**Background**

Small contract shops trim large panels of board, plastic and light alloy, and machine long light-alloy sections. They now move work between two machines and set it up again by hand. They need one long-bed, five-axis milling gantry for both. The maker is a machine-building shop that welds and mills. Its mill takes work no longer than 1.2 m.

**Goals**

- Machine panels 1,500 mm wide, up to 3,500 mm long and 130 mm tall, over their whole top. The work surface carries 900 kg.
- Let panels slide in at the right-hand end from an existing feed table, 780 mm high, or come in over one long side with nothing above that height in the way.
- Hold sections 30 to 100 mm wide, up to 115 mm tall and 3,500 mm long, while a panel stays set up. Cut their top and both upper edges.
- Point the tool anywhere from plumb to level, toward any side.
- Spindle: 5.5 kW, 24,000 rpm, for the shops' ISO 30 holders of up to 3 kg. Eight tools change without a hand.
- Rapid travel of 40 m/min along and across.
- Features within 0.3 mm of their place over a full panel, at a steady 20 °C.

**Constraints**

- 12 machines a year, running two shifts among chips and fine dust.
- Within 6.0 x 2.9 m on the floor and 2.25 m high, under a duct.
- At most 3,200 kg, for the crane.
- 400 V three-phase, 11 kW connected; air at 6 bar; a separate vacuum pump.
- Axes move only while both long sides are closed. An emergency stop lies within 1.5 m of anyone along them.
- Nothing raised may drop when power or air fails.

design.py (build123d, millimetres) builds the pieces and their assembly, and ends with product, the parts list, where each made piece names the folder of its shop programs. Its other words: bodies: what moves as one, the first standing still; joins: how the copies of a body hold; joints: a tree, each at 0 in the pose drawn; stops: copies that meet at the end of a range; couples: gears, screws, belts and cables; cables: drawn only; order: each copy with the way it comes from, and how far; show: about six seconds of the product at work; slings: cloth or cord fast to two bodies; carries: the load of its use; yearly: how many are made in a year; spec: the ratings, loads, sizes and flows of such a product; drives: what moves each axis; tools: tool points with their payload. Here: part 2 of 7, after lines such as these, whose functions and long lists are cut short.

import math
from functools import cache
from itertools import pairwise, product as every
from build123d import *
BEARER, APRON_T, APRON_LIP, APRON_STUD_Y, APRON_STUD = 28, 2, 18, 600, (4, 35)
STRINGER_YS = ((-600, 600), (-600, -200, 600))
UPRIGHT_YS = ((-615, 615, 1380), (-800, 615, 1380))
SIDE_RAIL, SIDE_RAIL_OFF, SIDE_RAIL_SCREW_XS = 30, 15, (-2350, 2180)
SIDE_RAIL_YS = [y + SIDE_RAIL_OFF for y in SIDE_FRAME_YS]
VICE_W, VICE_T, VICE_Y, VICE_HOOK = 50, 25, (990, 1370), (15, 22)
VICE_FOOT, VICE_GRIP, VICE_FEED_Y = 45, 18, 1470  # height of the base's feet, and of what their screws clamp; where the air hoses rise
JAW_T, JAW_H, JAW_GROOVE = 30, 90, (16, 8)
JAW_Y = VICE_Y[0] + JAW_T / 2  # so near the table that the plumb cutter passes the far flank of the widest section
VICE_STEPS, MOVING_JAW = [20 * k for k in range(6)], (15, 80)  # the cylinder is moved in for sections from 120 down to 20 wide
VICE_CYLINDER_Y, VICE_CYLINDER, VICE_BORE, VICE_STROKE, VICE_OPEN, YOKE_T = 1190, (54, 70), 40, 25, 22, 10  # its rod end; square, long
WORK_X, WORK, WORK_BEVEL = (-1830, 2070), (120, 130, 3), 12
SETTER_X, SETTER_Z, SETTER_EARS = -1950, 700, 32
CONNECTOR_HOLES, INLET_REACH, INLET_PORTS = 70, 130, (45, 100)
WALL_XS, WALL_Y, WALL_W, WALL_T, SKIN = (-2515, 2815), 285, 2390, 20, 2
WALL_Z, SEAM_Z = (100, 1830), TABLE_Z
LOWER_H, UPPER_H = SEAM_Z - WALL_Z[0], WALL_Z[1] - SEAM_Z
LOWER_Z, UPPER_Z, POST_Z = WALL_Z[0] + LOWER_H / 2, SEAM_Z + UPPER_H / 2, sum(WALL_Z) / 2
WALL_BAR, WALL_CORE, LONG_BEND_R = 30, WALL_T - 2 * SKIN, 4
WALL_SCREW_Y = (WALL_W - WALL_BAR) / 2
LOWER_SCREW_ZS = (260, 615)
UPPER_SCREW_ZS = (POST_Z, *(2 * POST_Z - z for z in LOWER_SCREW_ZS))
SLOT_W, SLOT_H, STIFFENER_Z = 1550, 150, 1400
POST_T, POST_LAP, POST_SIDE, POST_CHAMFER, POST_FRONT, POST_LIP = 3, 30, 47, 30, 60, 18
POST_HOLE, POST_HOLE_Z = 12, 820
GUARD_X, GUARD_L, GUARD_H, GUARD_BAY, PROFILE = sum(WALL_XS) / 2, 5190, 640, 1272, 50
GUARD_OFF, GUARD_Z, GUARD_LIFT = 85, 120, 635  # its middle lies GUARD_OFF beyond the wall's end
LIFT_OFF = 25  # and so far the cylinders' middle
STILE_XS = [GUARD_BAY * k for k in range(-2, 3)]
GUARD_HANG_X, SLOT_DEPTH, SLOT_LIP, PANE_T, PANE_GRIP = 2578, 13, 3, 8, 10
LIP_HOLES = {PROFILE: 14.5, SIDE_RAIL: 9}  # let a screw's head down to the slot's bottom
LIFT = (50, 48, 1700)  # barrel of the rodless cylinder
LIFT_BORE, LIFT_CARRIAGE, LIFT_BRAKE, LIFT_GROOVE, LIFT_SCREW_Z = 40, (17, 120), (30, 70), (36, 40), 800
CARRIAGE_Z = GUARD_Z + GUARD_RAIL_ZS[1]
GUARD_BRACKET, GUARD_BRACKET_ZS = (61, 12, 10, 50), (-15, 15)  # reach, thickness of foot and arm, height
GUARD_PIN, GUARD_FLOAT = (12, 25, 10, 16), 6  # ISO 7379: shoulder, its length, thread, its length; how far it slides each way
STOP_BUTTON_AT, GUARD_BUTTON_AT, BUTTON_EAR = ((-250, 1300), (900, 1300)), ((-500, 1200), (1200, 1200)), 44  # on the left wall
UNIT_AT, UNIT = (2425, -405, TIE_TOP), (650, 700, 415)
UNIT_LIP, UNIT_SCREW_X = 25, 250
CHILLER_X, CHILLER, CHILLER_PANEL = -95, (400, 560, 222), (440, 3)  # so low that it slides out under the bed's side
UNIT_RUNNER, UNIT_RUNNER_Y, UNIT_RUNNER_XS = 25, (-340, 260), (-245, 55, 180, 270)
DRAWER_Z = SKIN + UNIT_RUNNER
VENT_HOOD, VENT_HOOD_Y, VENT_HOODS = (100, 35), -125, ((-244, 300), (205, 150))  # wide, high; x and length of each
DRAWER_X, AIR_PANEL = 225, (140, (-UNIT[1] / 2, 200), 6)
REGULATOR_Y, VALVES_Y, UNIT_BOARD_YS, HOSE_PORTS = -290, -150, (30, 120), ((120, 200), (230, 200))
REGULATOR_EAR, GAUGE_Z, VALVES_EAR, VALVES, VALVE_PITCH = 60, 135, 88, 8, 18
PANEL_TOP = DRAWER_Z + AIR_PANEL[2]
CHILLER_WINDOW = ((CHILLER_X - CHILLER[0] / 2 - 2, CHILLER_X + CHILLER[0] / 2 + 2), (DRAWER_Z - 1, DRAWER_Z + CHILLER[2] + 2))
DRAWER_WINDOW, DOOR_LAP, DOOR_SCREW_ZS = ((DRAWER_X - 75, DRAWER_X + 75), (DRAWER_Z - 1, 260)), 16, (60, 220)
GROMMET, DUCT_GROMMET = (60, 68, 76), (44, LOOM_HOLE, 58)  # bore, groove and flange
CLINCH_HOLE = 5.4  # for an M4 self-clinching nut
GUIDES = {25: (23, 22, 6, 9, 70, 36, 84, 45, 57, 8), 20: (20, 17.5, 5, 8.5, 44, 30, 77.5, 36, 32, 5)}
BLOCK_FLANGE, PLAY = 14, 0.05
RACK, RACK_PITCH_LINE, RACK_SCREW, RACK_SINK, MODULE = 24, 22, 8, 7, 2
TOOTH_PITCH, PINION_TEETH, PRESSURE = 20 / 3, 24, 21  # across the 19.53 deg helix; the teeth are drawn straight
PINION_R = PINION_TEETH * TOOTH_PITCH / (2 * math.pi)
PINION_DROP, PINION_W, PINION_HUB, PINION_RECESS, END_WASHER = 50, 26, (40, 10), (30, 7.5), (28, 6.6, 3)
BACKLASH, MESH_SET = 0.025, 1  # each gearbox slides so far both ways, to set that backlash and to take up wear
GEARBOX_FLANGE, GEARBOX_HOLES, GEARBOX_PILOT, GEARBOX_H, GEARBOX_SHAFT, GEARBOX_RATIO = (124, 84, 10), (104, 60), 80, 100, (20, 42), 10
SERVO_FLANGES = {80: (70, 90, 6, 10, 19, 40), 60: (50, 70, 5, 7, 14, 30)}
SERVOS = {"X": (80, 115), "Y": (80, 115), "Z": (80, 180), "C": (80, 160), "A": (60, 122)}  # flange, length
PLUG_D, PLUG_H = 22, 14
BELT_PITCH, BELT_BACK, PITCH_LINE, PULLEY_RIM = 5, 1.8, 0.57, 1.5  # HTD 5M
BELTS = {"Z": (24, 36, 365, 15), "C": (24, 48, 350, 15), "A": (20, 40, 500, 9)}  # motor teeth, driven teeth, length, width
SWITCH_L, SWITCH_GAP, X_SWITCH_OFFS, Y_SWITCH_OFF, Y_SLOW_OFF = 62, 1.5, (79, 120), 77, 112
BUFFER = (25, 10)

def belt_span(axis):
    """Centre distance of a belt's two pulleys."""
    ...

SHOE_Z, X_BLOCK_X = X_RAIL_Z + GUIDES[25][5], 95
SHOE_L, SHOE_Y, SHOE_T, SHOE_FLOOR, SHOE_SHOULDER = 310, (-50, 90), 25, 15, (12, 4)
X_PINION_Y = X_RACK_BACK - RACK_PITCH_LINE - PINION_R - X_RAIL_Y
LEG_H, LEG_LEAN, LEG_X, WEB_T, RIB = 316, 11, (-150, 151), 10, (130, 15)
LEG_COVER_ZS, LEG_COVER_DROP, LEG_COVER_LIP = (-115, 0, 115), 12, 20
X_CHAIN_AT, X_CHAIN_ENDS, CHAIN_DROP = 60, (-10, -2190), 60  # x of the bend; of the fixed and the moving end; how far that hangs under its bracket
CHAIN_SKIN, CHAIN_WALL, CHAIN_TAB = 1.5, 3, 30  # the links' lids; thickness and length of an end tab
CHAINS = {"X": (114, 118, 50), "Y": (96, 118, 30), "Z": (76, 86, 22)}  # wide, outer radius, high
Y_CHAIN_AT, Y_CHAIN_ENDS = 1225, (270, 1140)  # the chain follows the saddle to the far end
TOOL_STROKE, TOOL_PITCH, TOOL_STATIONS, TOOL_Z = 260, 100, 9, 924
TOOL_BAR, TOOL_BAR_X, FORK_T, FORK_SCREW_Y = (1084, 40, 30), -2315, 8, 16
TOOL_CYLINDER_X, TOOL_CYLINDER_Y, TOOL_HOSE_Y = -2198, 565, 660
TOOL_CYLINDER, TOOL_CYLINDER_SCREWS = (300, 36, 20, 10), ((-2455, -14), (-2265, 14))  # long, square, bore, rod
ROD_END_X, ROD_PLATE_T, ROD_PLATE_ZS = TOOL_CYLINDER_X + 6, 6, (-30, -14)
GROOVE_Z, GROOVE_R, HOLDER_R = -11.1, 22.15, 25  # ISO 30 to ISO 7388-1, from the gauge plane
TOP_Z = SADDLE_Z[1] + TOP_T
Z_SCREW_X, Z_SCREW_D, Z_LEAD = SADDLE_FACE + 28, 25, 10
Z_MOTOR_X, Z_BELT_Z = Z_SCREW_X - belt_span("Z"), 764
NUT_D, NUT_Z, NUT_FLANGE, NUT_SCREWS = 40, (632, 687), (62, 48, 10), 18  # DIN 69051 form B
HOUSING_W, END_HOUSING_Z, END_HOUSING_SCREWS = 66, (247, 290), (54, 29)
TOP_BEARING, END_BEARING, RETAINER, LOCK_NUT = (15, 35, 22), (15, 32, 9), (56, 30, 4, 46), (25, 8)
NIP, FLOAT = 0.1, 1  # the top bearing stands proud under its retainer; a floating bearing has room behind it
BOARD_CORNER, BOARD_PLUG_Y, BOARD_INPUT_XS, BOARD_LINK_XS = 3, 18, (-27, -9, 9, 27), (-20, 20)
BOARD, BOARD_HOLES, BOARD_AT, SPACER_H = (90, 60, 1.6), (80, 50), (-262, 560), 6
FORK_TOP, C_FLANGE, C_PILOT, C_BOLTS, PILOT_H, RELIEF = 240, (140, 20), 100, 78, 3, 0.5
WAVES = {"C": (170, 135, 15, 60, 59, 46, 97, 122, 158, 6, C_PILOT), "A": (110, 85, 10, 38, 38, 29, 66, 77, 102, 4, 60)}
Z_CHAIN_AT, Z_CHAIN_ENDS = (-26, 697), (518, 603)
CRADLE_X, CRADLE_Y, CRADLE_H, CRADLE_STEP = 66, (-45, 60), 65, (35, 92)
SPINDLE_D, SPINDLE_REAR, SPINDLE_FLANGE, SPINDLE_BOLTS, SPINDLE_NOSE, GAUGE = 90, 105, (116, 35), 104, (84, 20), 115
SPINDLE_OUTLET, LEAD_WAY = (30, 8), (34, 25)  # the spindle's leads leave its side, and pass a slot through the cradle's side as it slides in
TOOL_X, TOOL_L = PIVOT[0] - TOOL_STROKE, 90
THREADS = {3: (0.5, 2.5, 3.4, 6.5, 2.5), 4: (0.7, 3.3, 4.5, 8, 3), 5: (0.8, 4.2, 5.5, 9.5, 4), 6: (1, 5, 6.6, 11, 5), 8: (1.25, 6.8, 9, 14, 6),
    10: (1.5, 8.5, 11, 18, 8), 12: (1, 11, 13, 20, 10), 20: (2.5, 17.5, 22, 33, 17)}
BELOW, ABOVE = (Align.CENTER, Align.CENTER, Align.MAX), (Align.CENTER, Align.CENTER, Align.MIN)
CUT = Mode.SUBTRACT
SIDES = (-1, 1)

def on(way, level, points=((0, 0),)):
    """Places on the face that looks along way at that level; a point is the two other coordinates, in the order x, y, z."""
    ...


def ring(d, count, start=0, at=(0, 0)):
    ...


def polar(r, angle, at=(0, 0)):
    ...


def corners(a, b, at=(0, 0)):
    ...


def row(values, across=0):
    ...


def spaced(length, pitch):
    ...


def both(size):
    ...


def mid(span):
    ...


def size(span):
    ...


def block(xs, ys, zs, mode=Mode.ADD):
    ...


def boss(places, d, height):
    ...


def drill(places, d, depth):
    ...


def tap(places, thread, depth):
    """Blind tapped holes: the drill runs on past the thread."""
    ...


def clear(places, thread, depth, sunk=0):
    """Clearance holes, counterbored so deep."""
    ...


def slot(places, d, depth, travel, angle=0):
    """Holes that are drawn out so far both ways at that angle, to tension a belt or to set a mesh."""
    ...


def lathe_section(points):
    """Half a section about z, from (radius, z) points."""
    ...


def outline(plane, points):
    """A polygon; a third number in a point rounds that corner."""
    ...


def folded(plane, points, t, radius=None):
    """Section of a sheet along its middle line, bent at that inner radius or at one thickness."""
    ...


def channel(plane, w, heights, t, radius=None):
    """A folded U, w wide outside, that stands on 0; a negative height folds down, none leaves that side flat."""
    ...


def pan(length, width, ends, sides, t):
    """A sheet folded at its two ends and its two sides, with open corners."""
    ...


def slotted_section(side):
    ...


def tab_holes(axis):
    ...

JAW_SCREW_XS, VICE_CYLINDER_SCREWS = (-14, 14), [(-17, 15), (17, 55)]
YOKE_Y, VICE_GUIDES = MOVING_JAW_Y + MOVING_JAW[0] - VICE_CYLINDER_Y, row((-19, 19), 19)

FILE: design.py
def make_vice_base():
    """Stands with a foot on each side rail and hooks over the near one; its nose carries the fixed jaw out toward the table."""
    with BuildPart() as base:
        (hook, drop), middle, top = VICE_HOOK, mid(VICE_Y), VICE_FOOT + VICE_T
        feet = [(y - middle - SIDE_RAIL / 2, y - middle + SIDE_RAIL / 2) for y in SIDE_RAIL_YS]
        block(both(VICE_W), both(size(VICE_Y)), (VICE_FOOT, top))
        for ys in feet:
            block(both(VICE_W), ys, (0, VICE_FOOT))
        block(both(VICE_W), (feet[0][0] - hook, feet[0][0]), (-drop, VICE_FOOT))
        clear(on("+z", top, [(0, mid(ys)) for ys in feet]), 5, top, sunk=top - VICE_GRIP)
        clear(on("-z", VICE_FOOT, row(JAW_SCREW_XS, JAW_Y - middle)), 6, VICE_T)
        clear(on("-z", VICE_FOOT, [(x, VICE_CYLINDER_Y + y - step - middle) for (x, y), step in every(VICE_CYLINDER_SCREWS, VICE_STEPS)]), 6, VICE_T)
    return base.part


def make_fixed_jaw():
    with BuildPart() as jaw:
        Box(VICE_W, JAW_T, JAW_H, align=ABOVE)
        block(both(JAW_GROOVE[0]), (-JAW_T / 2, JAW_GROOVE[1] - JAW_T / 2), (0, JAW_H), CUT)
        tap(on("-z", 0, row(JAW_SCREW_XS)), 6, 17)
    return jaw.part


def make_moving_jaw():
    """Its origin lies in its face, on the cylinder's axis."""
    with BuildPart() as jaw:
        (t, h), low = MOVING_JAW, 1 - VICE_CYLINDER[0] / 2
        block(both(VICE_W), (0, t), (low, low + h))
        clear(on("-y", 0, row(JAW_SCREW_XS)), 5, t, sunk=6)
    return jaw.part


def make_vice_cylinder():
    """Its rod leaves at y = 0."""
    with BuildPart() as barrel:
        side, length = VICE_CYLINDER
        block(both(side), (0, length), both(side))
        drill(on("-y", 10), VICE_BORE, VICE_STROKE + 15)
        drill(on("-y", 0), 16 + 2 * PLAY, 10)
        drill(on("-y", 0, VICE_GUIDES), 8 + 2 * PLAY, length - 8)
        drill(on("-z", -side / 2, VICE_CYLINDER_SCREWS), 6, 11.5)
    return barrel.part


def make_vice_ram():
    """Piston, rod, two guide rods and their yoke, as they stand when the jaw grips."""
    with BuildPart() as ram:
        back, piston = YOKE_Y + YOKE_T, 10 + VICE_STROKE - VICE_OPEN
        block(both(VICE_W), (YOKE_Y, back), both(VICE_W))
        boss(on("+y", back), 16, piston - back)
        boss(on("+y", piston), VICE_BORE - 2 * PLAY, 15)
        boss(on("+y", back, VICE_GUIDES), 8, 60)
        drill(on("-y", YOKE_Y, row(JAW_SCREW_XS)), 5, YOKE_T)
    return ram.part


def make_work_section():
    with BuildPart() as work:
        for inset, mode in ((0, Mode.ADD), (WORK[2], CUT)):
            w, top = WORK[0] / 2 - inset, WORK[1] - inset
            extrude(outline(Plane.YZ, [(-w, inset), (w, inset), (w, top), (WORK_BEVEL - w, top), (-w, top - WORK_BEVEL)]), size(WORK_X) / 2, both=True, mode=mode)
    return work.part


# ---------------------------------------------------------------- end walls: a folded skin, bars and a flat liner; x runs inward from the outer face
WALL_ENDS = (-WALL_SCREW_Y, WALL_SCREW_Y)
WALL_BAR_YS = [[s * (WALL_Y - y) for y in ys] for s, ys in zip(SIDES, UPRIGHT_YS)]
SLOT = ((WALL_Y - SLOT_W / 2, WALL_Y + SLOT_W / 2), (-UPPER_H / 2, SLOT_H - UPPER_H / 2))
WALL_BUTTON_HOLES = [(y - WALL_Y + s * BUTTON_EAR, z - UPPER_Z) for (y, z), s in every(STOP_BUTTON_AT + GUARD_BUTTON_AT, SIDES)]
BAR_SHORT = 2 * (LONG_BEND_R + SKIN) + 1


def make_skin(height, middle, screw_zs, slotted=False, buttons=False):
    """The bars are welded to it from inside; the liner's plug welds are ground flush and left undrawn."""
    with BuildPart() as skin:
        extrude(channel(Plane.ZX, height, (WALL_T - SKIN,) * 2, SKIN, LONG_BEND_R), WALL_W / 2, both=True)
        clear(on("-x", 0, list(every(WALL_ENDS, [z - middle for z in screw_zs]))), 6, SKIN)
        if slotted:
            block((0, WALL_T), *SLOT, CUT)
        if buttons:
            drill(on("-x", 0, WALL_BUTTON_HOLES), CLINCH_HOLE, SKIN)
    return skin.part


def make_lower_skin():
    return make_skin(LOWER_H, LOWER_Z, LOWER_SCREW_ZS)


def make_left_upper_skin():
    return make_skin(UPPER_H, UPPER_Z, UPPER_SCREW_ZS, buttons=True)


def make_right_upper_skin():
    return make_skin(UPPER_H, UPPER_Z, UPPER_SCREW_ZS, slotted=True)


def make_liner(height, bar_ys=(), slotted=False):
    with BuildPart() as liner:
        block((0, SKIN), both(WALL_W), both(height))
        if bar_ys:
            clear(on("-x", 0, list(every(bar_ys, [z - LOWER_Z for z in LOWER_SCREW_ZS]))), 6, SKIN)
        if slotted:
            block((0, SKIN), *SLOT, CUT)
    return liner.part


def make_left_lower_liner():
    return make_liner(LOWER_H, WALL_BAR_YS[0])


def make_right_lower_liner():
    return make_liner(LOWER_H, WALL_BAR_YS[1])


def make_left_upper_liner():
    return make_liner(UPPER_H)


def make_right_upper_liner():
    return make_liner(UPPER_H, slotted=True)


def make_wall_bar(height, middle, screw_zs):
    with BuildPart() as bar:
        block((0, WALL_CORE), both(WALL_BAR), both(height - BAR_SHORT))
        drill(on("-x", 0, [(0, z - middle) for z in screw_zs]), 6, WALL_CORE)
    return bar.part


def make_lower_bar():
    return make_wall_bar(LOWER_H, LOWER_Z, LOWER_SCREW_ZS)


def make_upper_bar():
    return make_wall_bar(UPPER_H, UPPER_Z, UPPER_SCREW_ZS)


def make_wall_rail():
    with BuildPart() as rail:
        block((0, WALL_CORE), both(SLOT_W + 2 * WALL_CORE), (0, WALL_CORE))
    return rail.part


def make_slot_jamb():
    with BuildPart() as jamb:
        block((0, WALL_CORE), both(WALL_CORE), (BAR_SHORT / 2 - SLOT_H, 0))
    return jamb.part


# ---------------------------------------------------------------- posts and guards; a post's origin is the wall's outer corner
def post_points(inset):
    a, b = inset - POST_T, POST_SIDE + POST_CHAMFER - inset
    slant = inset * math.tan(math.radians(22.5))
    return [(a, POST_LAP), (a, slant - POST_SIDE), (POST_CHAMFER - POST_T + slant, -b), (POST_FRONT - inset, -b),
        (POST_FRONT - inset, POST_LIP - POST_SIDE - POST_CHAMFER)]


POST_SCREWS = [(WALL_BAR / 2, z - POST_Z) for z in (*LOWER_SCREW_ZS, *UPPER_SCREW_ZS)]
LIFT_SCREWS = corners(20, 2 * LIFT_SCREW_Z, (-LIFT_OFF, 0))


def make_post(up=1):
    """Through the hole in its bevel a key reaches the lift cylinder's throttle."""
    with BuildPart() as post:
        extrude(folded(Plane.XY, post_points(POST_T / 2), POST_T), size(WALL_Z) / 2, both=True)
        clear(on("-x", -POST_T, POST_SCREWS + LIFT_SCREWS), 6, POST_T)
        bevel = Plane((POST_CHAMFER / 2 - POST_T, -POST_SIDE - POST_CHAMFER / 2, up * (POST_HOLE_Z - POST_Z)), z_dir=(-1, -1, 0))
        drill([Location(bevel)], POST_HOLE, POST_T)
    return post.part


def make_opposite_post():
    """The other hand, drawn upside down."""
    return make_post(up=-1)


def make_post_cap():
    with BuildPart() as cap:
        extrude(outline(Plane.XY, [(-POST_T, -1), *post_points(0)[1:4], (POST_FRONT, -1)]), POST_T / 2, both=True)
    return cap.part


LIFT_WAY = (CARRIAGE_Z - POST_Z - LIFT_CARRIAGE[1] / 2, CARRIAGE_Z - POST_Z + GUARD_LIFT + LIFT_CARRIAGE[1] / 2)
LIFT_AXIS = LIFT[0] / 2


def make_lift_barrel():
    with BuildPart() as barrel:
        block((0, LIFT[0]), both(LIFT[1]), both(LIFT[2]))
        chamfer(barrel.edges().filter_by(Axis.Z), 5)
        drill(on("+z", LIFT_WAY[1], [(LIFT_AXIS, 0)]), LIFT_BORE, size(LIFT_WAY))
        block((LIFT_AXIS, LIFT[0]), both(8 + 2 * PLAY), LIFT_WAY, CUT)
        for s in SIDES:
            block(LIFT_GROOVE, (s * (LIFT[1] / 2 - 2), s * LIFT[1] / 2), both(LIFT[2]), CUT)
        drill(on("-x", 0, [(y + LIFT_OFF, z) for y, z in LIFT_SCREWS]), 6, 16)
    return barrel.part


CARRIAGE_FACE = LIFT[0] + LIFT_CARRIAGE[0]


def lift_slide(length):
    """Runs in the barrel's two grooves, and carries a bracket."""
    zs, cheek = both(length), LIFT[1] / 2 + PLAY
    block((LIFT[0] + PLAY, CARRIAGE_FACE), both(LIFT[1]), zs)
    for s in SIDES:
        block((LIFT_GROOVE[0] + PLAY, LIFT[0] + 6), (s * (cheek - 2), s * (cheek + 3)), zs)
    block((LIFT_GROOVE[1] - PLAY, LIFT[0] + PLAY), both(2 * cheek), zs, CUT)
    drill(on("+x", CARRIAGE_FACE, [(0, z) for z in GUARD_BRACKET_ZS]), 6, 12)


def make_lift_carriage():
    """Under it hangs the brake, which springs close on the barrel and air opens."""
    with BuildPart() as carriage:
        zs = both(LIFT_CARRIAGE[1])
        lift_slide(LIFT_CARRIAGE[1])
        boss(on("+z", zs[0], [(LIFT_AXIS, 0)]), LIFT_BORE - 2 * PLAY, LIFT_CARRIAGE[1])
        block((LIFT_AXIS, LIFT[0] + PLAY), both(8), zs)
        block((LIFT[0] + PLAY, LIFT[0] + LIFT_BRAKE[0]), both(LIFT[1]), (zs[0] - LIFT_BRAKE[1], zs[0]))
    return carriage.part


def make_lift_idler():
    """The cylinder's second slide, which guides the guard's lower rail."""
    with BuildPart() as idler:
        lift_slide(GUARD_BRACKET[3])
    return idler.part


GUARD_PIN_X = GUARD_X - GUARD_HANG_X - (WALL_XS[0] - WALL_T)
GUARD_BRACKET_HOLES = [(-LIFT_OFF, z) for z in GUARD_BRACKET_ZS]


def make_guard_bracket():
    """The guard's pin turns and slides in its slot, so that one end may lead the other and the posts need not stand true."""
    with BuildPart() as bracket:
        (reach, foot, arm, h), x, y = GUARD_BRACKET, CARRIAGE_FACE, PROFILE / 2 + 1 - GUARD_OFF
        inner = 20 - LIFT_OFF
        extrude(outline(Plane.XY, [(x, inner), (x, y), (x + reach, y), (x + reach, y + arm), (x + foot, y + arm, 11), (x + foot, inner)]), h / 2, both=True)
        clear(on("+x", x + foot, GUARD_BRACKET_HOLES), 6, foot)
        slot(on("-y", y, [(GUARD_PIN_X, 0)]), GUARD_PIN[0] + 0.1, arm, GUARD_FLOAT)
    return bracket.part


def make_guard_pin():
    """Its origin is the end of its shoulder."""
    with BuildPart() as pin:
        d, shoulder, thread, length = GUARD_PIN
        r, top = d / 2 - 0.01, shoulder + 9
        revolve(lathe_section([(0, -length), (thread / 2, -length), (thread / 2, 0), (r, 0), (r, shoulder), (9, shoulder), (9, top), (0, top)]), Axis.Z)
        with BuildSketch(Plane.XY.offset(top)):
            RegularPolygon(3, 6, major_radius=False)
        extrude(amount=-5, mode=CUT)
    return pin.part


GUARD_PIN_XS, GUARD_PIN_LIP = (-GUARD_HANG_X, GUARD_HANG_X), GUARD_PIN[0] + 0.5


def make_guard_rail():
    with BuildPart() as rail:
        extrude(slotted_section(PROFILE), GUARD_L / 2, both=True)
        clear(on("+z", PROFILE / 2, row(STILE_XS)), 8, PROFILE)
        drill(on("+z", PROFILE / 2, row(STILE_XS)), LIP_HOLES[PROFILE], SLOT_LIP)
        drill(on("+y", PROFILE / 2, row(GUARD_PIN_XS)), GUARD_PIN[2], PROFILE - SLOT_DEPTH)
        drill(on("+y", PROFILE / 2, row(GUARD_PIN_XS)), GUARD_PIN_LIP, SLOT_LIP)
    return rail.part


STILE_L, STILE_THREAD = GUARD_H - 2 * PROFILE, 24


def make_guard_stile():
    with BuildPart() as stile:
        extrude(slotted_section(PROFILE), STILE_L / 2, both=True)
        drill(on("+x", STILE_L / 2) + on("-x", -STILE_L / 2), 8, STILE_THREAD)
    return stile.part


def make_pane():
    with BuildPart() as pane:
        Box(GUARD_BAY - PROFILE + 2 * PANE_GRIP, PANE_T, STILE_L + 2 * PANE_GRIP)
    return pane.part


def make_pane_gasket():
    """Lies in the bottom of the slots, and gives as the pane grows with heat."""
    with BuildPart() as gasket:
        for grip, mode in ((SLOT_DEPTH, Mode.ADD), (PANE_GRIP, CUT)):
            Box(GUARD_BAY - PROFILE + 2 * grip, PANE_T, STILE_L + 2 * grip, mode=mode)
    return gasket.part


# ---------------------------------------------------------------- service unit: the chiller and the air panel are drawers, which come out under the raised guard
UNIT_SCREWS = [(s * UNIT_SCREW_X, 16) for s in SIDES]
UNIT_FOOT_YS = [y - UNIT_AT[1] for y in STRINGER_YS[1][:2]]
UNIT_FEET = list(every(UNIT_RUNNER_XS[::3], UNIT_FOOT_YS))
AIR_SCREWS = [(DRAWER_X + s * REGULATOR_EAR, REGULATOR_Y) for s in SIDES] + [(DRAWER_X, VALVES_Y + s * VALVES_EAR) for s in SIDES]
DOOR_SCREWS, CHILLER_SCREWS = ([(x + s * DOOR_LAP / 2, z) for (s, x), z in every(zip(SIDES, xs), DOOR_SCREW_ZS)] for xs, _ in (DRAWER_WINDOW, CHILLER_WINDOW))


def air_slots(plane, at, columns):
    with BuildSketch(plane) as slots:
        with Locations(at), GridLocations(150, 24, columns, 10):
            SlotOverall(130, 8)
    extrude(slots.sketch, SKIN, mode=CUT)


def make_unit_base():
    with BuildPart() as base:
        inner = UNIT[1] / 2 - SKIN
        pan(UNIT[0], 2 * inner, (UNIT[2] - 2 * SKIN,) * 2, (UNIT_LIP,) * 2, SKIN)
        clear(on("-z", 0, UNIT_FEET), 6, SKIN)
        drill(on("+y", inner, UNIT_SCREWS) + on("-y", -inner, UNIT_SCREWS), CLINCH_HOLE, SKIN)
        air_slots(Plane.YZ.offset(-UNIT[0] / 2), (0, 270), 3)  # the chiller's air outlet
    return base.part


def make_unit_runner():
    with BuildPart() as runner:
        block(both(UNIT_RUNNER), UNIT_RUNNER_Y, (SKIN, DRAWER_Z))
        tap(on("-z", SKIN, [(0, y) for y in UNIT_FOOT_YS]), 6, 12)
    return runner.part


def make_air_panel():
    """The floor of the drawer: carries regulator, valves and two boards."""
    with BuildPart() as panel:
        width, ys, t = AIR_PANEL
        block((DRAWER_X - width / 2, DRAWER_X + width / 2), ys, (DRAWER_Z, PANEL_TOP))
        drill(on("+z", PANEL_TOP, AIR_SCREWS), 4, t)
        drill(on("+z", PANEL_TOP, [at for y in UNIT_BOARD_YS for at in corners(*BOARD_HOLES, (DRAWER_X, y))]), 3, t)
    return panel.part


def make_unit_hood():
    with BuildPart() as hood:
        extrude(channel(Plane.YZ.shift_origin((0, 0, UNIT[2])), UNIT[1], (-UNIT[2] + 2 * SKIN,) * 2, SKIN), UNIT[0] / 2, both=True)
        clear(on("+y", UNIT[1] / 2, UNIT_SCREWS) + on("-y", -UNIT[1] / 2, UNIT_SCREWS), 4, SKIN)
        drill(on("+z", UNIT[2], [(x, VENT_HOOD_Y + length / 2) for x, length in VENT_HOODS]), 70, SKIN)
        drill(on("+y", UNIT[1] / 2, HOSE_PORTS), GROMMET[1], SKIN)
        air_slots(Plane.XZ.offset(-UNIT[1] / 2), (CHILLER_X, DRAWER_Z + 130), 2)  # air outlet, behind the chiller's fan
        for xs, zs in (CHILLER_WINDOW, DRAWER_WINDOW):
            block(xs, (-UNIT[1] / 2, SKIN - UNIT[1] / 2), zs, CUT)
        drill(on("-y", -UNIT[1] / 2, DOOR_SCREWS + CHILLER_SCREWS), CLINCH_HOLE, SKIN)
    return hood.part


def make_unit_door():
    """The front of the air panel's drawer; the gauge is read through it."""
    with BuildPart() as door:
        xs, (low, high) = DRAWER_WINDOW
        zs = (low - 4, high + DOOR_LAP)
        with BuildSketch(Plane.XZ):
            with Locations((DRAWER_X, mid(zs))):
                RectangleRounded(size(xs) + 2 * DOOR_LAP, size(zs), 6)
            with Locations((DRAWER_X, PANEL_TOP + GAUGE_Z)):
                Circle(22, mode=CUT)
        extrude(amount=SKIN)
        clear(on("+y", 0, DOOR_SCREWS), 4, SKIN)
    return door.part


def make_vent_hood(length):
    with BuildPart() as hood:
        w, h = VENT_HOOD
        extrude(channel(Plane.XZ.offset(-2.2 * SKIN), w, (-h, -h), SKIN), 2.2 * SKIN - length)
        extrude(folded(Plane.YZ, [(SKIN / 2, -h), (SKIN / 2, -SKIN / 2), (length, -SKIN / 2)], SKIN), w / 2 - 2.2 * SKIN, both=True)
    return hood.part


def make_long_vent_hood():
    return make_vent_hood(VENT_HOODS[0][1])


def make_short_vent_hood():
    return make_vent_hood(VENT_HOODS[1][1])


WATER_PORT_XS, WATER_PORT_Z = (100, 140), 170

def make_chiller():
    """Draws the shop's air through the filter in its front, where the filler is too, and blows it out behind; y runs from the hood's face."""
    with BuildPart() as chiller:
        (w, depth, h), (front, t) = CHILLER, CHILLER_PANEL
        block(both(w), (0, depth), (0, h))
        block(both(front), (-t, 0), (0, h))
        block((-180, 110), (-t, 10), (20, h - 20), CUT)
        boss(on("-y", -t, [(155, 170)]), 40, 15)
        drill(on("+y", depth, [(-60, h / 2)]), 190, 12)
        boss(on("+y", depth, row(WATER_PORT_XS, WATER_PORT_Z)), 16, 20)
        clear(on("-y", -t, [(x - CHILLER_X, z - DRAWER_Z) for x, z in CHILLER_SCREWS]), 4, t)
    return chiller.part


def make_air_regulator():
    with BuildPart() as regulator:
        block(both(2 * REGULATOR_EAR + 16), both(50), (0, 3))
        block(both(60), (19, 25), (0, GAUGE_Z + 25))
        block(both(55), (-30, 19), (GAUGE_Z - 25, GAUGE_Z + 25))
        boss(on("+z", 20, [(0, -6)]), 42, 190)
        boss(on("-y", -30, [(0, GAUGE_Z)]), 42, 22)
        clear(on("+z", 3, row((-REGULATOR_EAR, REGULATOR_EAR))), 4, 3)
    return regulator.part


def make_valve_terminal():
    with BuildPart() as terminal:
        block(both(50), both(2 * VALVES_EAR + 16), (0, 3))
        block(both(110), both(VALVES * VALVE_PITCH + 10), (0, 30))
        with Locations((0, 0, 30)), GridLocations(0, VALVE_PITCH, 1, VALVES):
            Box(100, VALVE_PITCH - 2, 35, align=ABOVE)
        clear(on("+z", 3, [(0, s * VALVES_EAR) for s in SIDES]), 4, 3)
    return terminal.part


def make_base_connector():
    with BuildPart() as connector:
        block(both(2 * CONNECTOR_HOLES + 20), both(56), (0, 5))
        block(both(2 * CONNECTOR_HOLES - 20), both(56), (0, 60))
        block(both(2 * CONNECTOR_HOLES - 30), both(40), (50, 60), CUT)
        clear(on("+z", 5, row((-CONNECTOR_HOLES, CONNECTOR_HOLES))), 5, 5)
    return connector.part


def make_earth_lug():
    with BuildPart() as lug:
        Cylinder(5, 1, align=ABOVE)
        block((0, 20), both(6), (0, 1))
        block((9, 20), both(6), (0, 6))
        drill(on("+z", 1), 5.3, 1)
    return lug.part


def make_tool_setter():
    with BuildPart() as setter:
        block(both(2 * SETTER_EARS + 14), (0, 5), both(30))
        block(both(44), (0, 46), both(30))
        boss(on("+z", 15, [(0, 26)]), 36, 18)
        boss(on("+z", 33, [(0, 26)]), 20, 8)
        clear(on("+y", 5, row((-SETTER_EARS, SETTER_EARS))), 5, 5)
    return setter.part


BUTTON_EARS, BUTTON_BOX = row((-BUTTON_EAR, BUTTON_EAR)), (70, 45)


def button_box():
    block(both(2 * BUTTON_EAR + 14), both(30), (0, 4))
    with BuildSketch() as box:
        RectangleRounded(BUTTON_BOX[0], BUTTON_BOX[0], 8)
    extrude(box.sketch, BUTTON_BOX[1])
    clear(on("+z", 4, BUTTON_EARS), 4, 4)


def make_stop_button():
    with BuildPart() as button:
        button_box()
        revolve(lathe_section([(r, BUTTON_BOX[1] + z) for r, z in ((0, 0), (12, 0), (12, 11), (20, 13), (20, 19), (14, 23), (0, 24))]), Axis.Z)
    return button.part


def make_guard_button():
    """Up and down: the guard moves only while one is held."""
    with BuildPart() as button:
        button_box()
        boss(on("+z", BUTTON_BOX[1], [(0, -17), (0, 17)]), 28, 5)
    return button.part


def make_sensor_board():
    with BuildPart() as board:
        with BuildSketch():
            RectangleRounded(*BOARD[:2], BOARD_CORNER)
            with GridLocations(*BOARD_HOLES, 2, 2):
                Circle(1.6, mode=CUT)
        extrude(amount=BOARD[2])
    return board.part


# ---------------------------------------------------------------- standard parts
BUTTON_HEADS = {3: (5.7, 1.65, 2), 4: (7.6, 2.2, 2.5), 5: (9.5, 2.75, 3), 6: (10.5, 3.3, 4), 8: (14, 4.4, 5)}  # across, high, key
CAP_HEADS = {3: 5.5, 4: 7, 5: 8.5, 6: 10, 8: 13, 10: 16}


@cache
def make_screw(standard, d, length):
    with BuildPart() as screw:
        tip = min(0.12 * d, 0.6)
        shank = [(0, -length), (d / 2 - tip, -length), (d / 2, tip - length)]
        if standard == "ISO4762":
            r, top, key = CAP_HEADS[d] / 2, d, THREADS[d][4]
            head = [(d / 2, 0), (r, 0), (r, 0.9 * d), (r - 0.09 * d, d)]
        elif standard == "ISO7380":
            r, top, key = BUTTON_HEADS[d][0] / 2, *BUTTON_HEADS[d][1:]
            head = [(d / 2, 0), (r, 0), (r, 0.15 * top), (0.9 * r, 0.4 * top), (0.68 * r, 0.76 * top), (0.44 * r, top)]
        elif standard == "ISO10642":
            top, key, head = 0, BUTTON_HEADS[d][2], [(d / 2, -0.62 * d), (1.12 * d, 0)]
        else:
            top, key, head = 0, d / 2, [(d / 2, 0)]
        revolve(lathe_section([*shank, *head, (0, top)]), Axis.Z)
        with BuildSketch(Plane.XY.offset(top)):
            RegularPolygon(key / 2, 6, major_radius=False)
        extrude(amount=-0.55 * (top or 0.8 * d), mode=CUT)
    return screw.part


def make_nut(d, flats, height):
    with BuildPart() as nut:
        with BuildSketch():
            RegularPolygon(flats / 2, 6, major_radius=False)
            Circle(d / 2, mode=CUT)
        extrude(amount=height)
    return nut.part


def make_chain_nut():
    with BuildPart() as nut:
        add(make_nut(5, 8, 4.7))
        add(make_ring(7.5, 5, 6.2))  # the nylon insert's collar
    return nut.part


def make_clinch_nut():
    with BuildPart() as nut:
        revolve(lathe_section([(2, -0.9), (CLINCH_HOLE / 2, -0.9), (CLINCH_HOLE / 2, 0), (3.95, 0), (3.95, 2), (2, 2)]), Axis.Z)
    return nut.part


def make_clinch_stud():
    with BuildPart() as stud:
        Cylinder(APRON_STUD[0] / 2, APRON_STUD[1], align=ABOVE)
    return stud.part


def make_dowel(d, length):
    with BuildPart() as dowel:
        Cylinder(d / 2, length, align=ABOVE)
        chamfer(dowel.edges().filter_by(GeomType.CIRCLE), d / 10)
    return dowel.part


def make_ring(outer, inner, height):
    with BuildPart() as part:
        with BuildSketch():
            Circle(outer / 2)
            Circle(inner / 2, mode=CUT)
        extrude(amount=height)
    return part.part


def make_inner_ring(bore, outside, width):
    return make_ring(bore + 0.32 * (outside - bore), bore, width)


def make_outer_ring(bore, outside, width):
    return make_ring(outside, bore + 0.32 * (outside - bore) + 0.6, width)


def make_buffer():
    with BuildPart() as buffer:
        Cylinder(BUFFER[0] / 2, BUFFER[1], align=ABOVE)
        chamfer(buffer.edges().sort_by(Axis.Z)[-1], 1.5)
        Cylinder(3, 9, align=BELOW)
    return buffer.part


def make_grommet(sizes=GROMMET, wall=SKIN):
    with BuildPart() as grommet:
        bore, groove, flange = (d / 2 for d in sizes)
        revolve(lathe_section([(bore, -3), (groove - 1, -3), (groove + 0.8, 0), (groove, 0), (groove, wall),
            (flange, wall), (flange, wall + 2), (bore, wall + 2)]), Axis.Z)
    return grommet.part


def make_limit_switch():
    with BuildPart() as switch:
        Cylinder(6, SWITCH_L, align=ABOVE)
    return switch.part


# ---------------------------------------------------------------- profile rails and racks, along x
def rail_points(nominal, grow=0):
    w, h = GUIDES[nominal][0] / 2 + grow, GUIDES[nominal][1]
    waist = 0.15 * GUIDES[nominal][0]
    half = [(w, 0), (w, 0.27 * h), (w - waist, 0.4 * h), (w - waist, 0.55 * h), (w, 0.7 * h), (w, h + grow)]
    return half + [(-y, z) for y, z in half[::-1]]


def make_rail(nominal, length, holes):
    """The X rail comes in two butted lengths and is drawn in one."""
    with BuildPart() as rail:
        _, h, screw, sunk = GUIDES[nominal][:4]
        extrude(outline(Plane.YZ, rail_points(nominal)), length / 2, both=True)
        clear(on("+z", h, row(holes)), screw, h, sunk)
    return rail.part


def block_holes(nominal, at=(0, 0)):
    return corners(*GUIDES[nominal][7:9], at)


def make_block(nominal):
    with BuildPart() as runner:
        w, h, length, *_, screw = GUIDES[nominal][4:]
        body, steel, under = min(w, 46), 0.7 * length, max(0.153 * h, 4)
        block(both(steel), both(body), (under, h))
        block(both(length), both(body - 1), (under, h - 1))  # end caps with their wipers
        if w > body:
            block(both(steel), both(w), (h - BLOCK_FLANGE, h))
        extrude(outline(Plane.YZ, rail_points(nominal, PLAY)), length, both=True, mode=CUT)
        drill(on("+z", h, block_holes(nominal)), screw, BLOCK_FLANGE if w > body else screw + 2)
    return runner.part


def make_rack(length, holes):
    """Its back lies on y = 0 and its teeth point to -y; it begins and ends in a gap. Its butted lengths are drawn in one."""
    with BuildPart() as rack:
        slope, root = math.tan(math.radians(PRESSURE)), RACK_PITCH_LINE - 1.25 * MODULE
        tooth = [(s * (TOOTH_PITCH / 4 - (y - RACK_PITCH_LINE) * slope), -y) for s, y in ((-1, root), (-1, RACK), (1, RACK), (1, root))]
        teeth = [(at + x, y) for at in spaced(length - 1, TOOTH_PITCH) for x, y in tooth]
        block(both(length), (1 - root, 0), (0, RACK))
        clear(on("+z", RACK, row(holes, -RACK_SCREW)), 6, RACK, RACK_SINK)
        extrude(outline(Plane.XY, [(-length / 2, 1 - root), (-length / 2, -root), *teeth, (length / 2, -root), (length / 2, 1 - root)]), RACK)
    return rack.part


# ---------------------------------------------------------------- servos, gearboxes, pulleys and belts; a shaft points to -z from its flange
def key_size(d):
    """Width of the DIN 6885 key and how far it stands out."""
    return (4, 1.5) if d <= 12 else (5, 2) if d <= 17 else (6, 2.5)


def key(d, zs):
    block((d / 2 - 2, d / 2 + key_size(d)[1]), both(key_size(d)[0]), zs)


def keyed_bore(d, zs):
    drill(on("+z", zs[1]), d, size(zs))
    block((0, d / 2 + key_size(d)[1] + 0.3), both(key_size(d)[0]), zs, CUT)


def servo_holes(axis, at=(0, 0)):
    return ring(SERVO_FLANGES[SERVOS[axis][0]][1], 4, 45, at)


def make_servo(axis):
    with BuildPart() as servo:
        side, length = SERVOS[axis]
        pilot, circle, screw, flange, shaft, _ = SERVO_FLANGES[side]
        with BuildSketch():
            RectangleRounded(side, side, side / 9)
        extrude(amount=length)
        with Locations(*on("+z", flange, ring(circle + 5, 4, 45))):
            Box(2.8 * screw, 2.8 * screw, length, align=ABOVE, mode=CUT)
        boss(on("-z", 0), pilot, PILOT_H)
        boss(on("+z", length), PLUG_D, PLUG_H)  # hybrid plug: power, brake and encoder
        drill(on("+z", length - 30), shaft + 2 * PLAY, length)
        drill(on("+z", length - 45), 0.55 * side + 1, length - 60)
        clear(on("+z", flange, servo_holes(axis)), screw, flange)
    return servo.part


def make_servo_shaft(axis):
    with BuildPart() as rotor:
        side, length = SERVOS[axis]
        shaft, out = SERVO_FLANGES[side][4:]
        boss(on("+z", -out), shaft, out + length - 32)
        boss(on("+z", 15 + PLAY), 0.55 * side, length - 60 - 2 * PLAY)
        key(shaft, (2 - out, -8))
    return rotor.part


def make_gearbox():
    with BuildPart() as gearbox:
        pilot, _, screw, *_ = SERVO_FLANGES[80]
        with BuildSketch():
            RectangleRounded(*GEARBOX_FLANGE[:2], 10)
        extrude(amount=GEARBOX_FLANGE[2])
        boss(on("+z", -PILOT_H), GEARBOX_PILOT, GEARBOX_H)
        with BuildSketch(Plane.XY.offset(GEARBOX_H)):
            RectangleRounded(80, 80, 6)
        extrude(amount=-30)
        r = GEARBOX_SHAFT[0] / 2 + PLAY
        revolve(lathe_section([(0, -PILOT_H), (r, -PILOT_H), (r, 20), (30, 20), (30, 50), (24, 50), (24, 70), (20, 70), (20, GEARBOX_H - 4),
            (pilot / 2, GEARBOX_H - 4), (pilot / 2, GEARBOX_H), (0, GEARBOX_H)]), Axis.Z, mode=CUT)
        slot(on("+z", GEARBOX_FLANGE[2], corners(*GEARBOX_HOLES)), THREADS[6][2], GEARBOX_FLANGE[2], MESH_SET, 90)
        drill(on("+z", GEARBOX_H, servo_holes("X")), screw, 13)
    return gearbox.part


PINION_TOP, PINION_FLOOR = PINION_W + PINION_HUB[1] - PINION_DROP, PINION_RECESS[1] - PINION_DROP


def make_gearbox_output():
    """An end screw draws the pinion against its collar."""
    with BuildPart() as output:
        d, out = GEARBOX_SHAFT
        boss(on("+z", -out), d, out + 25)
        boss(on("+z", 20 + PLAY), 59, 30 - 2 * PLAY)  # planet carrier
        drill(on("+z", 50), 11, 20)
        boss(on("+z", PINION_TOP), d + 8, -PINION_TOP - PILOT_H - 1)
        key(d, (2 - out, PINION_TOP - 2))
        drill(on("-z", -out), 6, 16)
    return output.part


def make_gearbox_input():
    with BuildPart() as hub:
        revolve(lathe_section([(0, 31), (5, 31), (5, 50 + PLAY), (24 - PLAY, 50 + PLAY), (24 - PLAY, 70 - PLAY),
            (18, 70 - PLAY), (18, GEARBOX_H - 8), (0, GEARBOX_H - 8)]), Axis.Z)
        keyed_bore(SERVO_FLANGES[80][4], (GEARBOX_H - SERVO_FLANGES[80][5] - 1, GEARBOX_H))
    return hub.part


def make_pinion():
    with BuildPart() as pinion:
        base = PINION_R * math.cos(math.radians(PRESSURE))
        involute = lambda r: math.degrees(math.tan(a := math.acos(min(base / r, 1))) - a)
        half = lambda r: 90 / PINION_TEETH - math.degrees(BACKLASH / 2 / PINION_R) + involute(PINION_R) - involute(r)
        radii = [PINION_R + MODULE * k for k in (-1.25, -0.8, -0.4, 0, 0.5, 1)]
        tooth = [(r, -half(r)) for r in radii] + [(r, half(r)) for r in radii[::-1]]
        extrude(outline(Plane.XY.offset(-PINION_DROP), [polar(r, a + 360 * k / PINION_TEETH) for k in range(PINION_TEETH) for r, a in tooth]), PINION_W)
        boss(on("+z", PINION_W - PINION_DROP), *PINION_HUB)
        keyed_bore(GEARBOX_SHAFT[0], (-PINION_DROP, 0))
        drill(on("-z", -PINION_DROP), *PINION_RECESS)
    return pinion.part


def pulley_r(teeth):
    return teeth * BELT_PITCH / (2 * math.pi) - PITCH_LINE


PULLEYS = {  # axis, teeth, bore
    "Z motor pulley": ("Z", BELTS["Z"][0], SERVO_FLANGES[80][4]), "Z screw pulley": ("Z", BELTS["Z"][1], 12),
    "C motor pulley": ("C", BELTS["C"][0], SERVO_FLANGES[80][4]), "C gear pulley": ("C", BELTS["C"][1], WAVES["C"][4]),
    "A motor pulley": ("A", BELTS["A"][0], SERVO_FLANGES[60][4]), "A gear pulley": ("A", BELTS["A"][1], WAVES["A"][4]),
}


FLANGES = {"Z motor pulley": SIDES, "A motor pulley": SIDES, "C motor pulley": (1,), "C gear pulley": (-1,)}


def make_pulley(name):
    """The Z and A belts slide onto their plain pulleys from the side; the C belt is laid on its lower flange, and the motor's pulley enters it from above."""
    with BuildPart() as pulley:
        (axis, teeth, bore), flanges = PULLEYS[name], FLANGES.get(name, ())
        r, width = pulley_r(teeth), BELTS[axis][3] + (0.4 if flanges else 2 * PULLEY_RIM)
        with BuildSketch():
            Circle(r)
            with PolarLocations(r - 0.5, teeth):
                Circle(1.5, mode=CUT)
        extrude(amount=width / 2, both=True)
        for s in flanges:
            boss(on("+z" if s > 0 else "-z", s * width / 2), 2 * r + 5, PULLEY_RIM)
        keyed_bore(bore, both(2 * width))
        drill(on("+y", r), 4, r)
    return pulley.part


def make_belt(axis):
    """Its back, round the driven pulley at the origin and the motor's pulley along x; the teeth are left off."""
    with BuildPart() as belt:
        small, large, span = pulley_r(BELTS[axis][0]), pulley_r(BELTS[axis][1]), belt_span(axis)
        wrap = math.degrees(math.acos((large - small) / span))
        with BuildSketch():
            for grow, mode in ((BELT_BACK, Mode.ADD), (0, CUT)):
                with BuildLine():
                    a = ThreePointArc(polar(large + grow, wrap), (-large - grow, 0), polar(large + grow, -wrap))
                    b = ThreePointArc(polar(small + grow, -wrap, (span, 0)), (span + small + grow, 0), polar(small + grow, wrap, (span, 0)))
                    Line(a @ 1, b @ 0)
                    Line(b @ 1, a @ 0)
                make_face(mode=mode)
        extrude(amount=BELTS[axis][3] / 2, both=True)
    return belt.part


# ---------------------------------------------------------------- strain-wave units: the output's face lies on z = 0
def wave_output_holes(axis):
    return ring(WAVES[axis][7], 16)


def wave_housing_holes(axis):
    return ring(WAVES[axis][8], 12, 15)


def make_wave_housing(axis):
    with BuildPart() as housing:
        d, out, h0, h1, shaft, *_, screw, _ = WAVES[axis]
        r, g = out / 2 + PLAY, PLAY
        race = [(r, h0 + 10 + g), (r + 3, h0 + 10 + g), (r + 3, h0 + 4 - g), (r, h0 + 4 - g)]  # crossed-roller bearing
        revolve(lathe_section([(r, h0), (d / 2 - g, h0), (d / 2 - g, h1), (shaft / 2 + g, h1), (shaft / 2 + g, h1 - 6 + g), (r, h1 - 6 + g), *race]), Axis.Z)
        if axis == "C":
            clear(on("+z", h1, wave_housing_holes(axis)), screw, h1)
        else:
            drill(on("+z", h1, wave_housing_holes(axis)), screw, 11)
    return housing.part


def make_wave_output(axis):
    with BuildPart() as output:
        _, out, h0, h1, _, bore, *_, screw, pilot = WAVES[axis]
        r, cup = out / 2, out / 2 - 10 + PLAY
        race = [(r, h0 + 4), (r + 3, h0 + 4), (r + 3, h0 + 10), (r, h0 + 10)]
        revolve(lathe_section([(bore / 2, 4), (pilot / 2, 4), (pilot / 2, 0), (r, 0), *race, (r, h1 - 6), (cup, h1 - 6), (cup, h0 + 8), (bore / 2, h0 + 8)]), Axis.Z)
        drill(on("-z", 0, wave_output_holes(axis)), screw, 2.5 * screw)
    return output.part


def make_wave_input(axis):
    with BuildPart() as generator:
        _, out, h0, h1, shaft, bore, top, *_ = WAVES[axis]
        r, low = out / 2 - 10, h0 + 8 + PLAY
        revolve(lathe_section([(bore / 2, low), (r, low), (r, h1 - 6), (shaft / 2, h1 - 6), (shaft / 2, top), (bore / 2, top)]), Axis.Z)
        key(shaft, (h1 + 11, top - 2))
    return generator.part


# ---------------------------------------------------------------- ball screw, about z
TOP_BEARING_Z, END_BEARING_Z = TOP_Z + NIP - TOP_BEARING[2], END_HOUSING_Z[0] + 4
SCREW_THREAD_TOP, SCREW_TOP = TOP_Z + 9, TOP_Z + 30
SCREW_KEY, SCREW_KEY_X = (4, 4, 16), 3.5


def make_ball_screw():
    with BuildPart() as screw:
        low, r, journal = END_BEARING_Z + END_BEARING[2], Z_SCREW_D / 2, TOP_BEARING[0] / 2
        steps = [(journal + 0.005, END_BEARING_Z - 1, low), (9.5, low, low + 4), (r, low + 4, TOP_BEARING_Z - 11), (10, TOP_BEARING_Z - 11, TOP_BEARING_Z),
            (journal, TOP_BEARING_Z, SCREW_THREAD_TOP), (6, SCREW_THREAD_TOP, SCREW_TOP)]
        revolve(lathe_section([(0, steps[0][1]), *((r, z) for r, *zs in steps for z in zs), (0, SCREW_TOP)]), Axis.Z)
        block((SCREW_KEY_X, journal), both(SCREW_KEY[0]), (Z_BELT_Z - SCREW_KEY[2] / 2, Z_BELT_Z + SCREW_KEY[2] / 2), CUT)
    return screw.part


def make_screw_key():
    with BuildPart() as parallel_key:
        Box(*SCREW_KEY, align=(Align.MIN, Align.CENTER, Align.CENTER))
    return parallel_key.part


def make_ball_nut():
    with BuildPart() as nut:
        with BuildSketch():
            Circle(NUT_FLANGE[0] / 2)
            Rectangle(NUT_FLANGE[1], NUT_FLANGE[0] + 2, mode=Mode.INTERSECT)
        extrude(amount=NUT_FLANGE[2])
        boss(on("-z", 0), NUT_D, size(NUT_Z))
        drill(on("+z", NUT_FLANGE[2]), Z_SCREW_D + 2 * PLAY, 100)
        clear(on("+z", NUT_FLANGE[2], corners(2 * NUT_SCREWS, 2 * NUT_SCREWS)), 6, NUT_FLANGE[2])
    return nut.part


def make_lock_nut():
    with BuildPart() as nut:
        with BuildSketch():
            Circle(LOCK_NUT[0] / 2)
            Circle(TOP_BEARING[0] / 2, mode=CUT)
            with PolarLocations(LOCK_NUT[0] / 2, 4):
                Rectangle(4, 3, mode=CUT)
        extrude(amount=LOCK_NUT[1])
    return nut.part


# ---------------------------------------------------------------- closed energy chains: the bend lies about y and bulges to +x; the fixed run is the lower one
def u_band(outer, inner, lower, upper):
    with BuildSketch(Plane.XZ) as band:
        Circle(outer)
        Circle(inner, mode=CUT)
        Rectangle(outer, 2 * outer, align=(Align.MAX, Align.CENTER), mode=CUT)
        with Locations((0, -outer)):
            Rectangle(lower, outer - inner, align=(Align.MAX, Align.MIN))
        with Locations((0, outer)):
            Rectangle(upper, outer - inner, align=(Align.MAX, Align.MAX))
    return band.sketch


CHAIN_RUNS = {"X": [X_CHAIN_AT - e for e in X_CHAIN_ENDS], "Y": [Y_CHAIN_AT - e for e in Y_CHAIN_ENDS], "Z": [Z_CHAIN_AT[1] - e for e in Z_CHAIN_ENDS]}


def chain_tabs(axis):
    """Middle of each end tab along the run, and the level of its upper face."""
    (lower, upper), (_, r, h) = CHAIN_RUNS[axis], CHAINS[axis]
    return (-lower - CHAIN_TAB / 2, CHAIN_WALL - r), (-upper - CHAIN_TAB / 2, r - h + CHAIN_WALL if axis == "Y" else r)


def make_chain(axis):
    """The links are drawn as one duct."""
    with BuildPart() as chain:
        width, r, h = CHAINS[axis]
        extrude(u_band(r, r - h, *CHAIN_RUNS[axis]), width / 2, both=True)
        extrude(u_band(r - CHAIN_SKIN, r - h + CHAIN_SKIN, *CHAIN_RUNS[axis]), width / 2 - CHAIN_SKIN, both=True, mode=CUT)
        for x, top in chain_tabs(axis):
            block((x - CHAIN_TAB / 2, x + CHAIN_TAB / 2), both(width), (top - CHAIN_WALL, top))
            clear(on("+z", top, [(x, y) for y in tab_holes(axis)]), 5, CHAIN_WALL)
    return chain.part


# ---------------------------------------------------------------- spindle and tools: z runs up the spindle from the gauge plane
TAPER = [(15.875, 0), (8.9, 47.8)]  # ISO 30, 7:24
SPINDLE_FLANGE_Z = GAUGE + CRADLE_Y[0]


def make_spindle_housing():
    with BuildPart() as housing:
        r, top, front = SPINDLE_D / 2, GAUGE + SPINDLE_REAR, SPINDLE_FLANGE_Z - SPINDLE_FLANGE[1]
        nose, flange = front - SPINDLE_NOSE[1], SPINDLE_FLANGE[0] / 2
        outside = [(25 + PLAY, nose), (SPINDLE_NOSE[0] / 2 - 4, nose), (SPINDLE_NOSE[0] / 2, nose + 4), (SPINDLE_NOSE[0] / 2, front), (flange - 2, front),
            (flange, front + 2), (flange, SPINDLE_FLANGE_Z), (r, SPINDLE_FLANGE_Z), (r, top - 3), (r - 3, top), (0, top)]
        revolve(lathe_section([*outside, (0, top - 40), (25 + PLAY, top - 40), (25 + PLAY, 160), (29, 160), (29, 85), (25 + PLAY, 85)]), Axis.Z)
        clear(on("-z", front, ring(SPINDLE_BOLTS, 6, 30)), 5, SPINDLE_FLANGE[1], sunk=6)
        boss(on("-x", 5 - r, [(0, GAUGE)]), SPINDLE_OUTLET[0], SPINDLE_OUTLET[1] + 5)
    return housing.part


def make_spindle_shaft():
    with BuildPart() as shaft:
        top = GAUGE + SPINDLE_REAR - 42
        gripper = [(6.6, 74), (6.6, 66), (6, 65.4), (6, 62), (6.6, 60), (6.6, 50)]  # the drawbar's fingers close behind the pull stud
        revolve(lathe_section([TAPER[0], (25, 0), (25, 85 + PLAY), (28.5, 85 + PLAY), (28.5, 160 - PLAY), (25, 160 - PLAY),
            (25, top), (0, top), (0, 74), *gripper, (TAPER[1][0], 50), TAPER[1]]), Axis.Z)
    return shaft.part


def make_tool():
    """ISO 30 collet holder with its pull stud and a 16 mm cutter."""
    with BuildPart() as tool:
        groove = [(HOLDER_R, GROOVE_Z - 3.5), (GROOVE_R, GROOVE_Z - 1.9), (GROOVE_R, GROOVE_Z + 1.9), (HOLDER_R, GROOVE_Z + 3.5)]
        nut = [(8, -58), (18, -58), (21, -54), (21, -34), (16, -34), (16, -19.1), (HOLDER_R, -19.1)]
        stud = [(4.5, 47.8), (4.5, 64), (6.5, 66), (6.5, 70), (4.5, 71.8), (0, 71.8)]
        revolve(lathe_section([(0, -TOOL_L), (8, -TOOL_L), *nut, *groove, (HOLDER_R, -3.2), (TAPER[0][0], -3.2), *TAPER, *stud]), Axis.Z)
    return tool.part


FORK_BACK = TOOL_BAR_X - TOOL_X


def make_tool_fork():
    """Two sprung jaws close behind the holder's groove."""
    with BuildPart() as fork:
        extrude(outline(Plane.XY, [(FORK_BACK - 18, -30, 6), (16, -30, 3), (16, 30, 3), (FORK_BACK - 18, 30, 6)]), FORK_T / 2, both=True)
        mouth = GROOVE_R - 0.45
        with BuildSketch():
            Circle(GROOVE_R + PLAY)
            Polygon((0, -mouth), (6, -mouth), (17, -mouth - 3), (17, mouth + 3), (6, mouth), (0, mouth), align=None)
            with Locations((-13, -22), (-13, 22)):
                SlotOverall(14, 4)
        extrude(amount=FORK_T, both=True, mode=CUT)
        with BuildSketch(Plane.XY.offset(1.8), Plane.XY.offset(-1.8 - FORK_T)):
            Circle(HOLDER_R + 0.3)
            Rectangle(20, 2 * HOLDER_R + 0.6, align=(Align.MIN, Align.CENTER))
        extrude(amount=FORK_T, mode=CUT)
        clear(on("+z", FORK_T / 2, [(FORK_BACK, s * FORK_SCREW_Y) for s in SIDES]), 6, FORK_T)
    return fork.part


def make_tool_cylinder():
    """Its rod leaves at x = 0."""
    with BuildPart() as barrel:
        length, side, bore, rod = TOOL_CYLINDER
        block((-length, 0), both(side), both(side))
        drill(on("+x", -12), bore, TOOL_STROKE + 20)
        drill(on("+x", 0), rod + 2 * PLAY, 12)
        clear(on("+z", side / 2, [(x - TOOL_CYLINDER_X, y) for x, y in TOOL_CYLINDER_SCREWS]), 4, side)
    return barrel.part


def make_tool_rod():
    with BuildPart() as rod:
        start, end = -TOOL_STROKE - 32, ROD_END_X - TOOL_CYLINDER_X
        boss(on("+x", start), TOOL_CYLINDER[2] - 2 * PLAY, 20)
        boss(on("+x", start), TOOL_CYLINDER[3], end - start)
        drill(on("+x", end), 6, 13)
    return rod.part


# ---------------------------------------------------------------- legs: welded from a shoe, a web, two ribs and a flange
X_BLOCK_HOLES = [p for s in SIDES for p in block_holes(25, (s * X_BLOCK_X, 0))]
X_GEARBOX_HOLES = corners(*GEARBOX_HOLES, (0, X_PINION_Y))
LEAN = math.tan(math.radians(LEG_LEAN))
RIB_Y = SHOE_Y[1] - RIB[0] / 2
REAR_RIB_X, FRONT_RIB_X = LEG_X[0] + RIB[1] / 2, LEG_X[1] - LEAN * LEG_H / 2 - RIB[1] / 2 / math.cos(math.radians(LEG_LEAN))
LEG_MID = SHOE_T + LEG_H / 2
LEG_COVER_SCREWS = [(REAR_RIB_X, LEG_MID + z) for z in LEG_COVER_ZS] + [polar(z, 90 + LEG_LEAN, (FRONT_RIB_X, LEG_MID)) for z in LEG_COVER_ZS]
LEG_LOOM_PORT, RIB_VENTS = (-90, 130), (25, 220, 60)  # vents let the servo's cooling air in below and out above
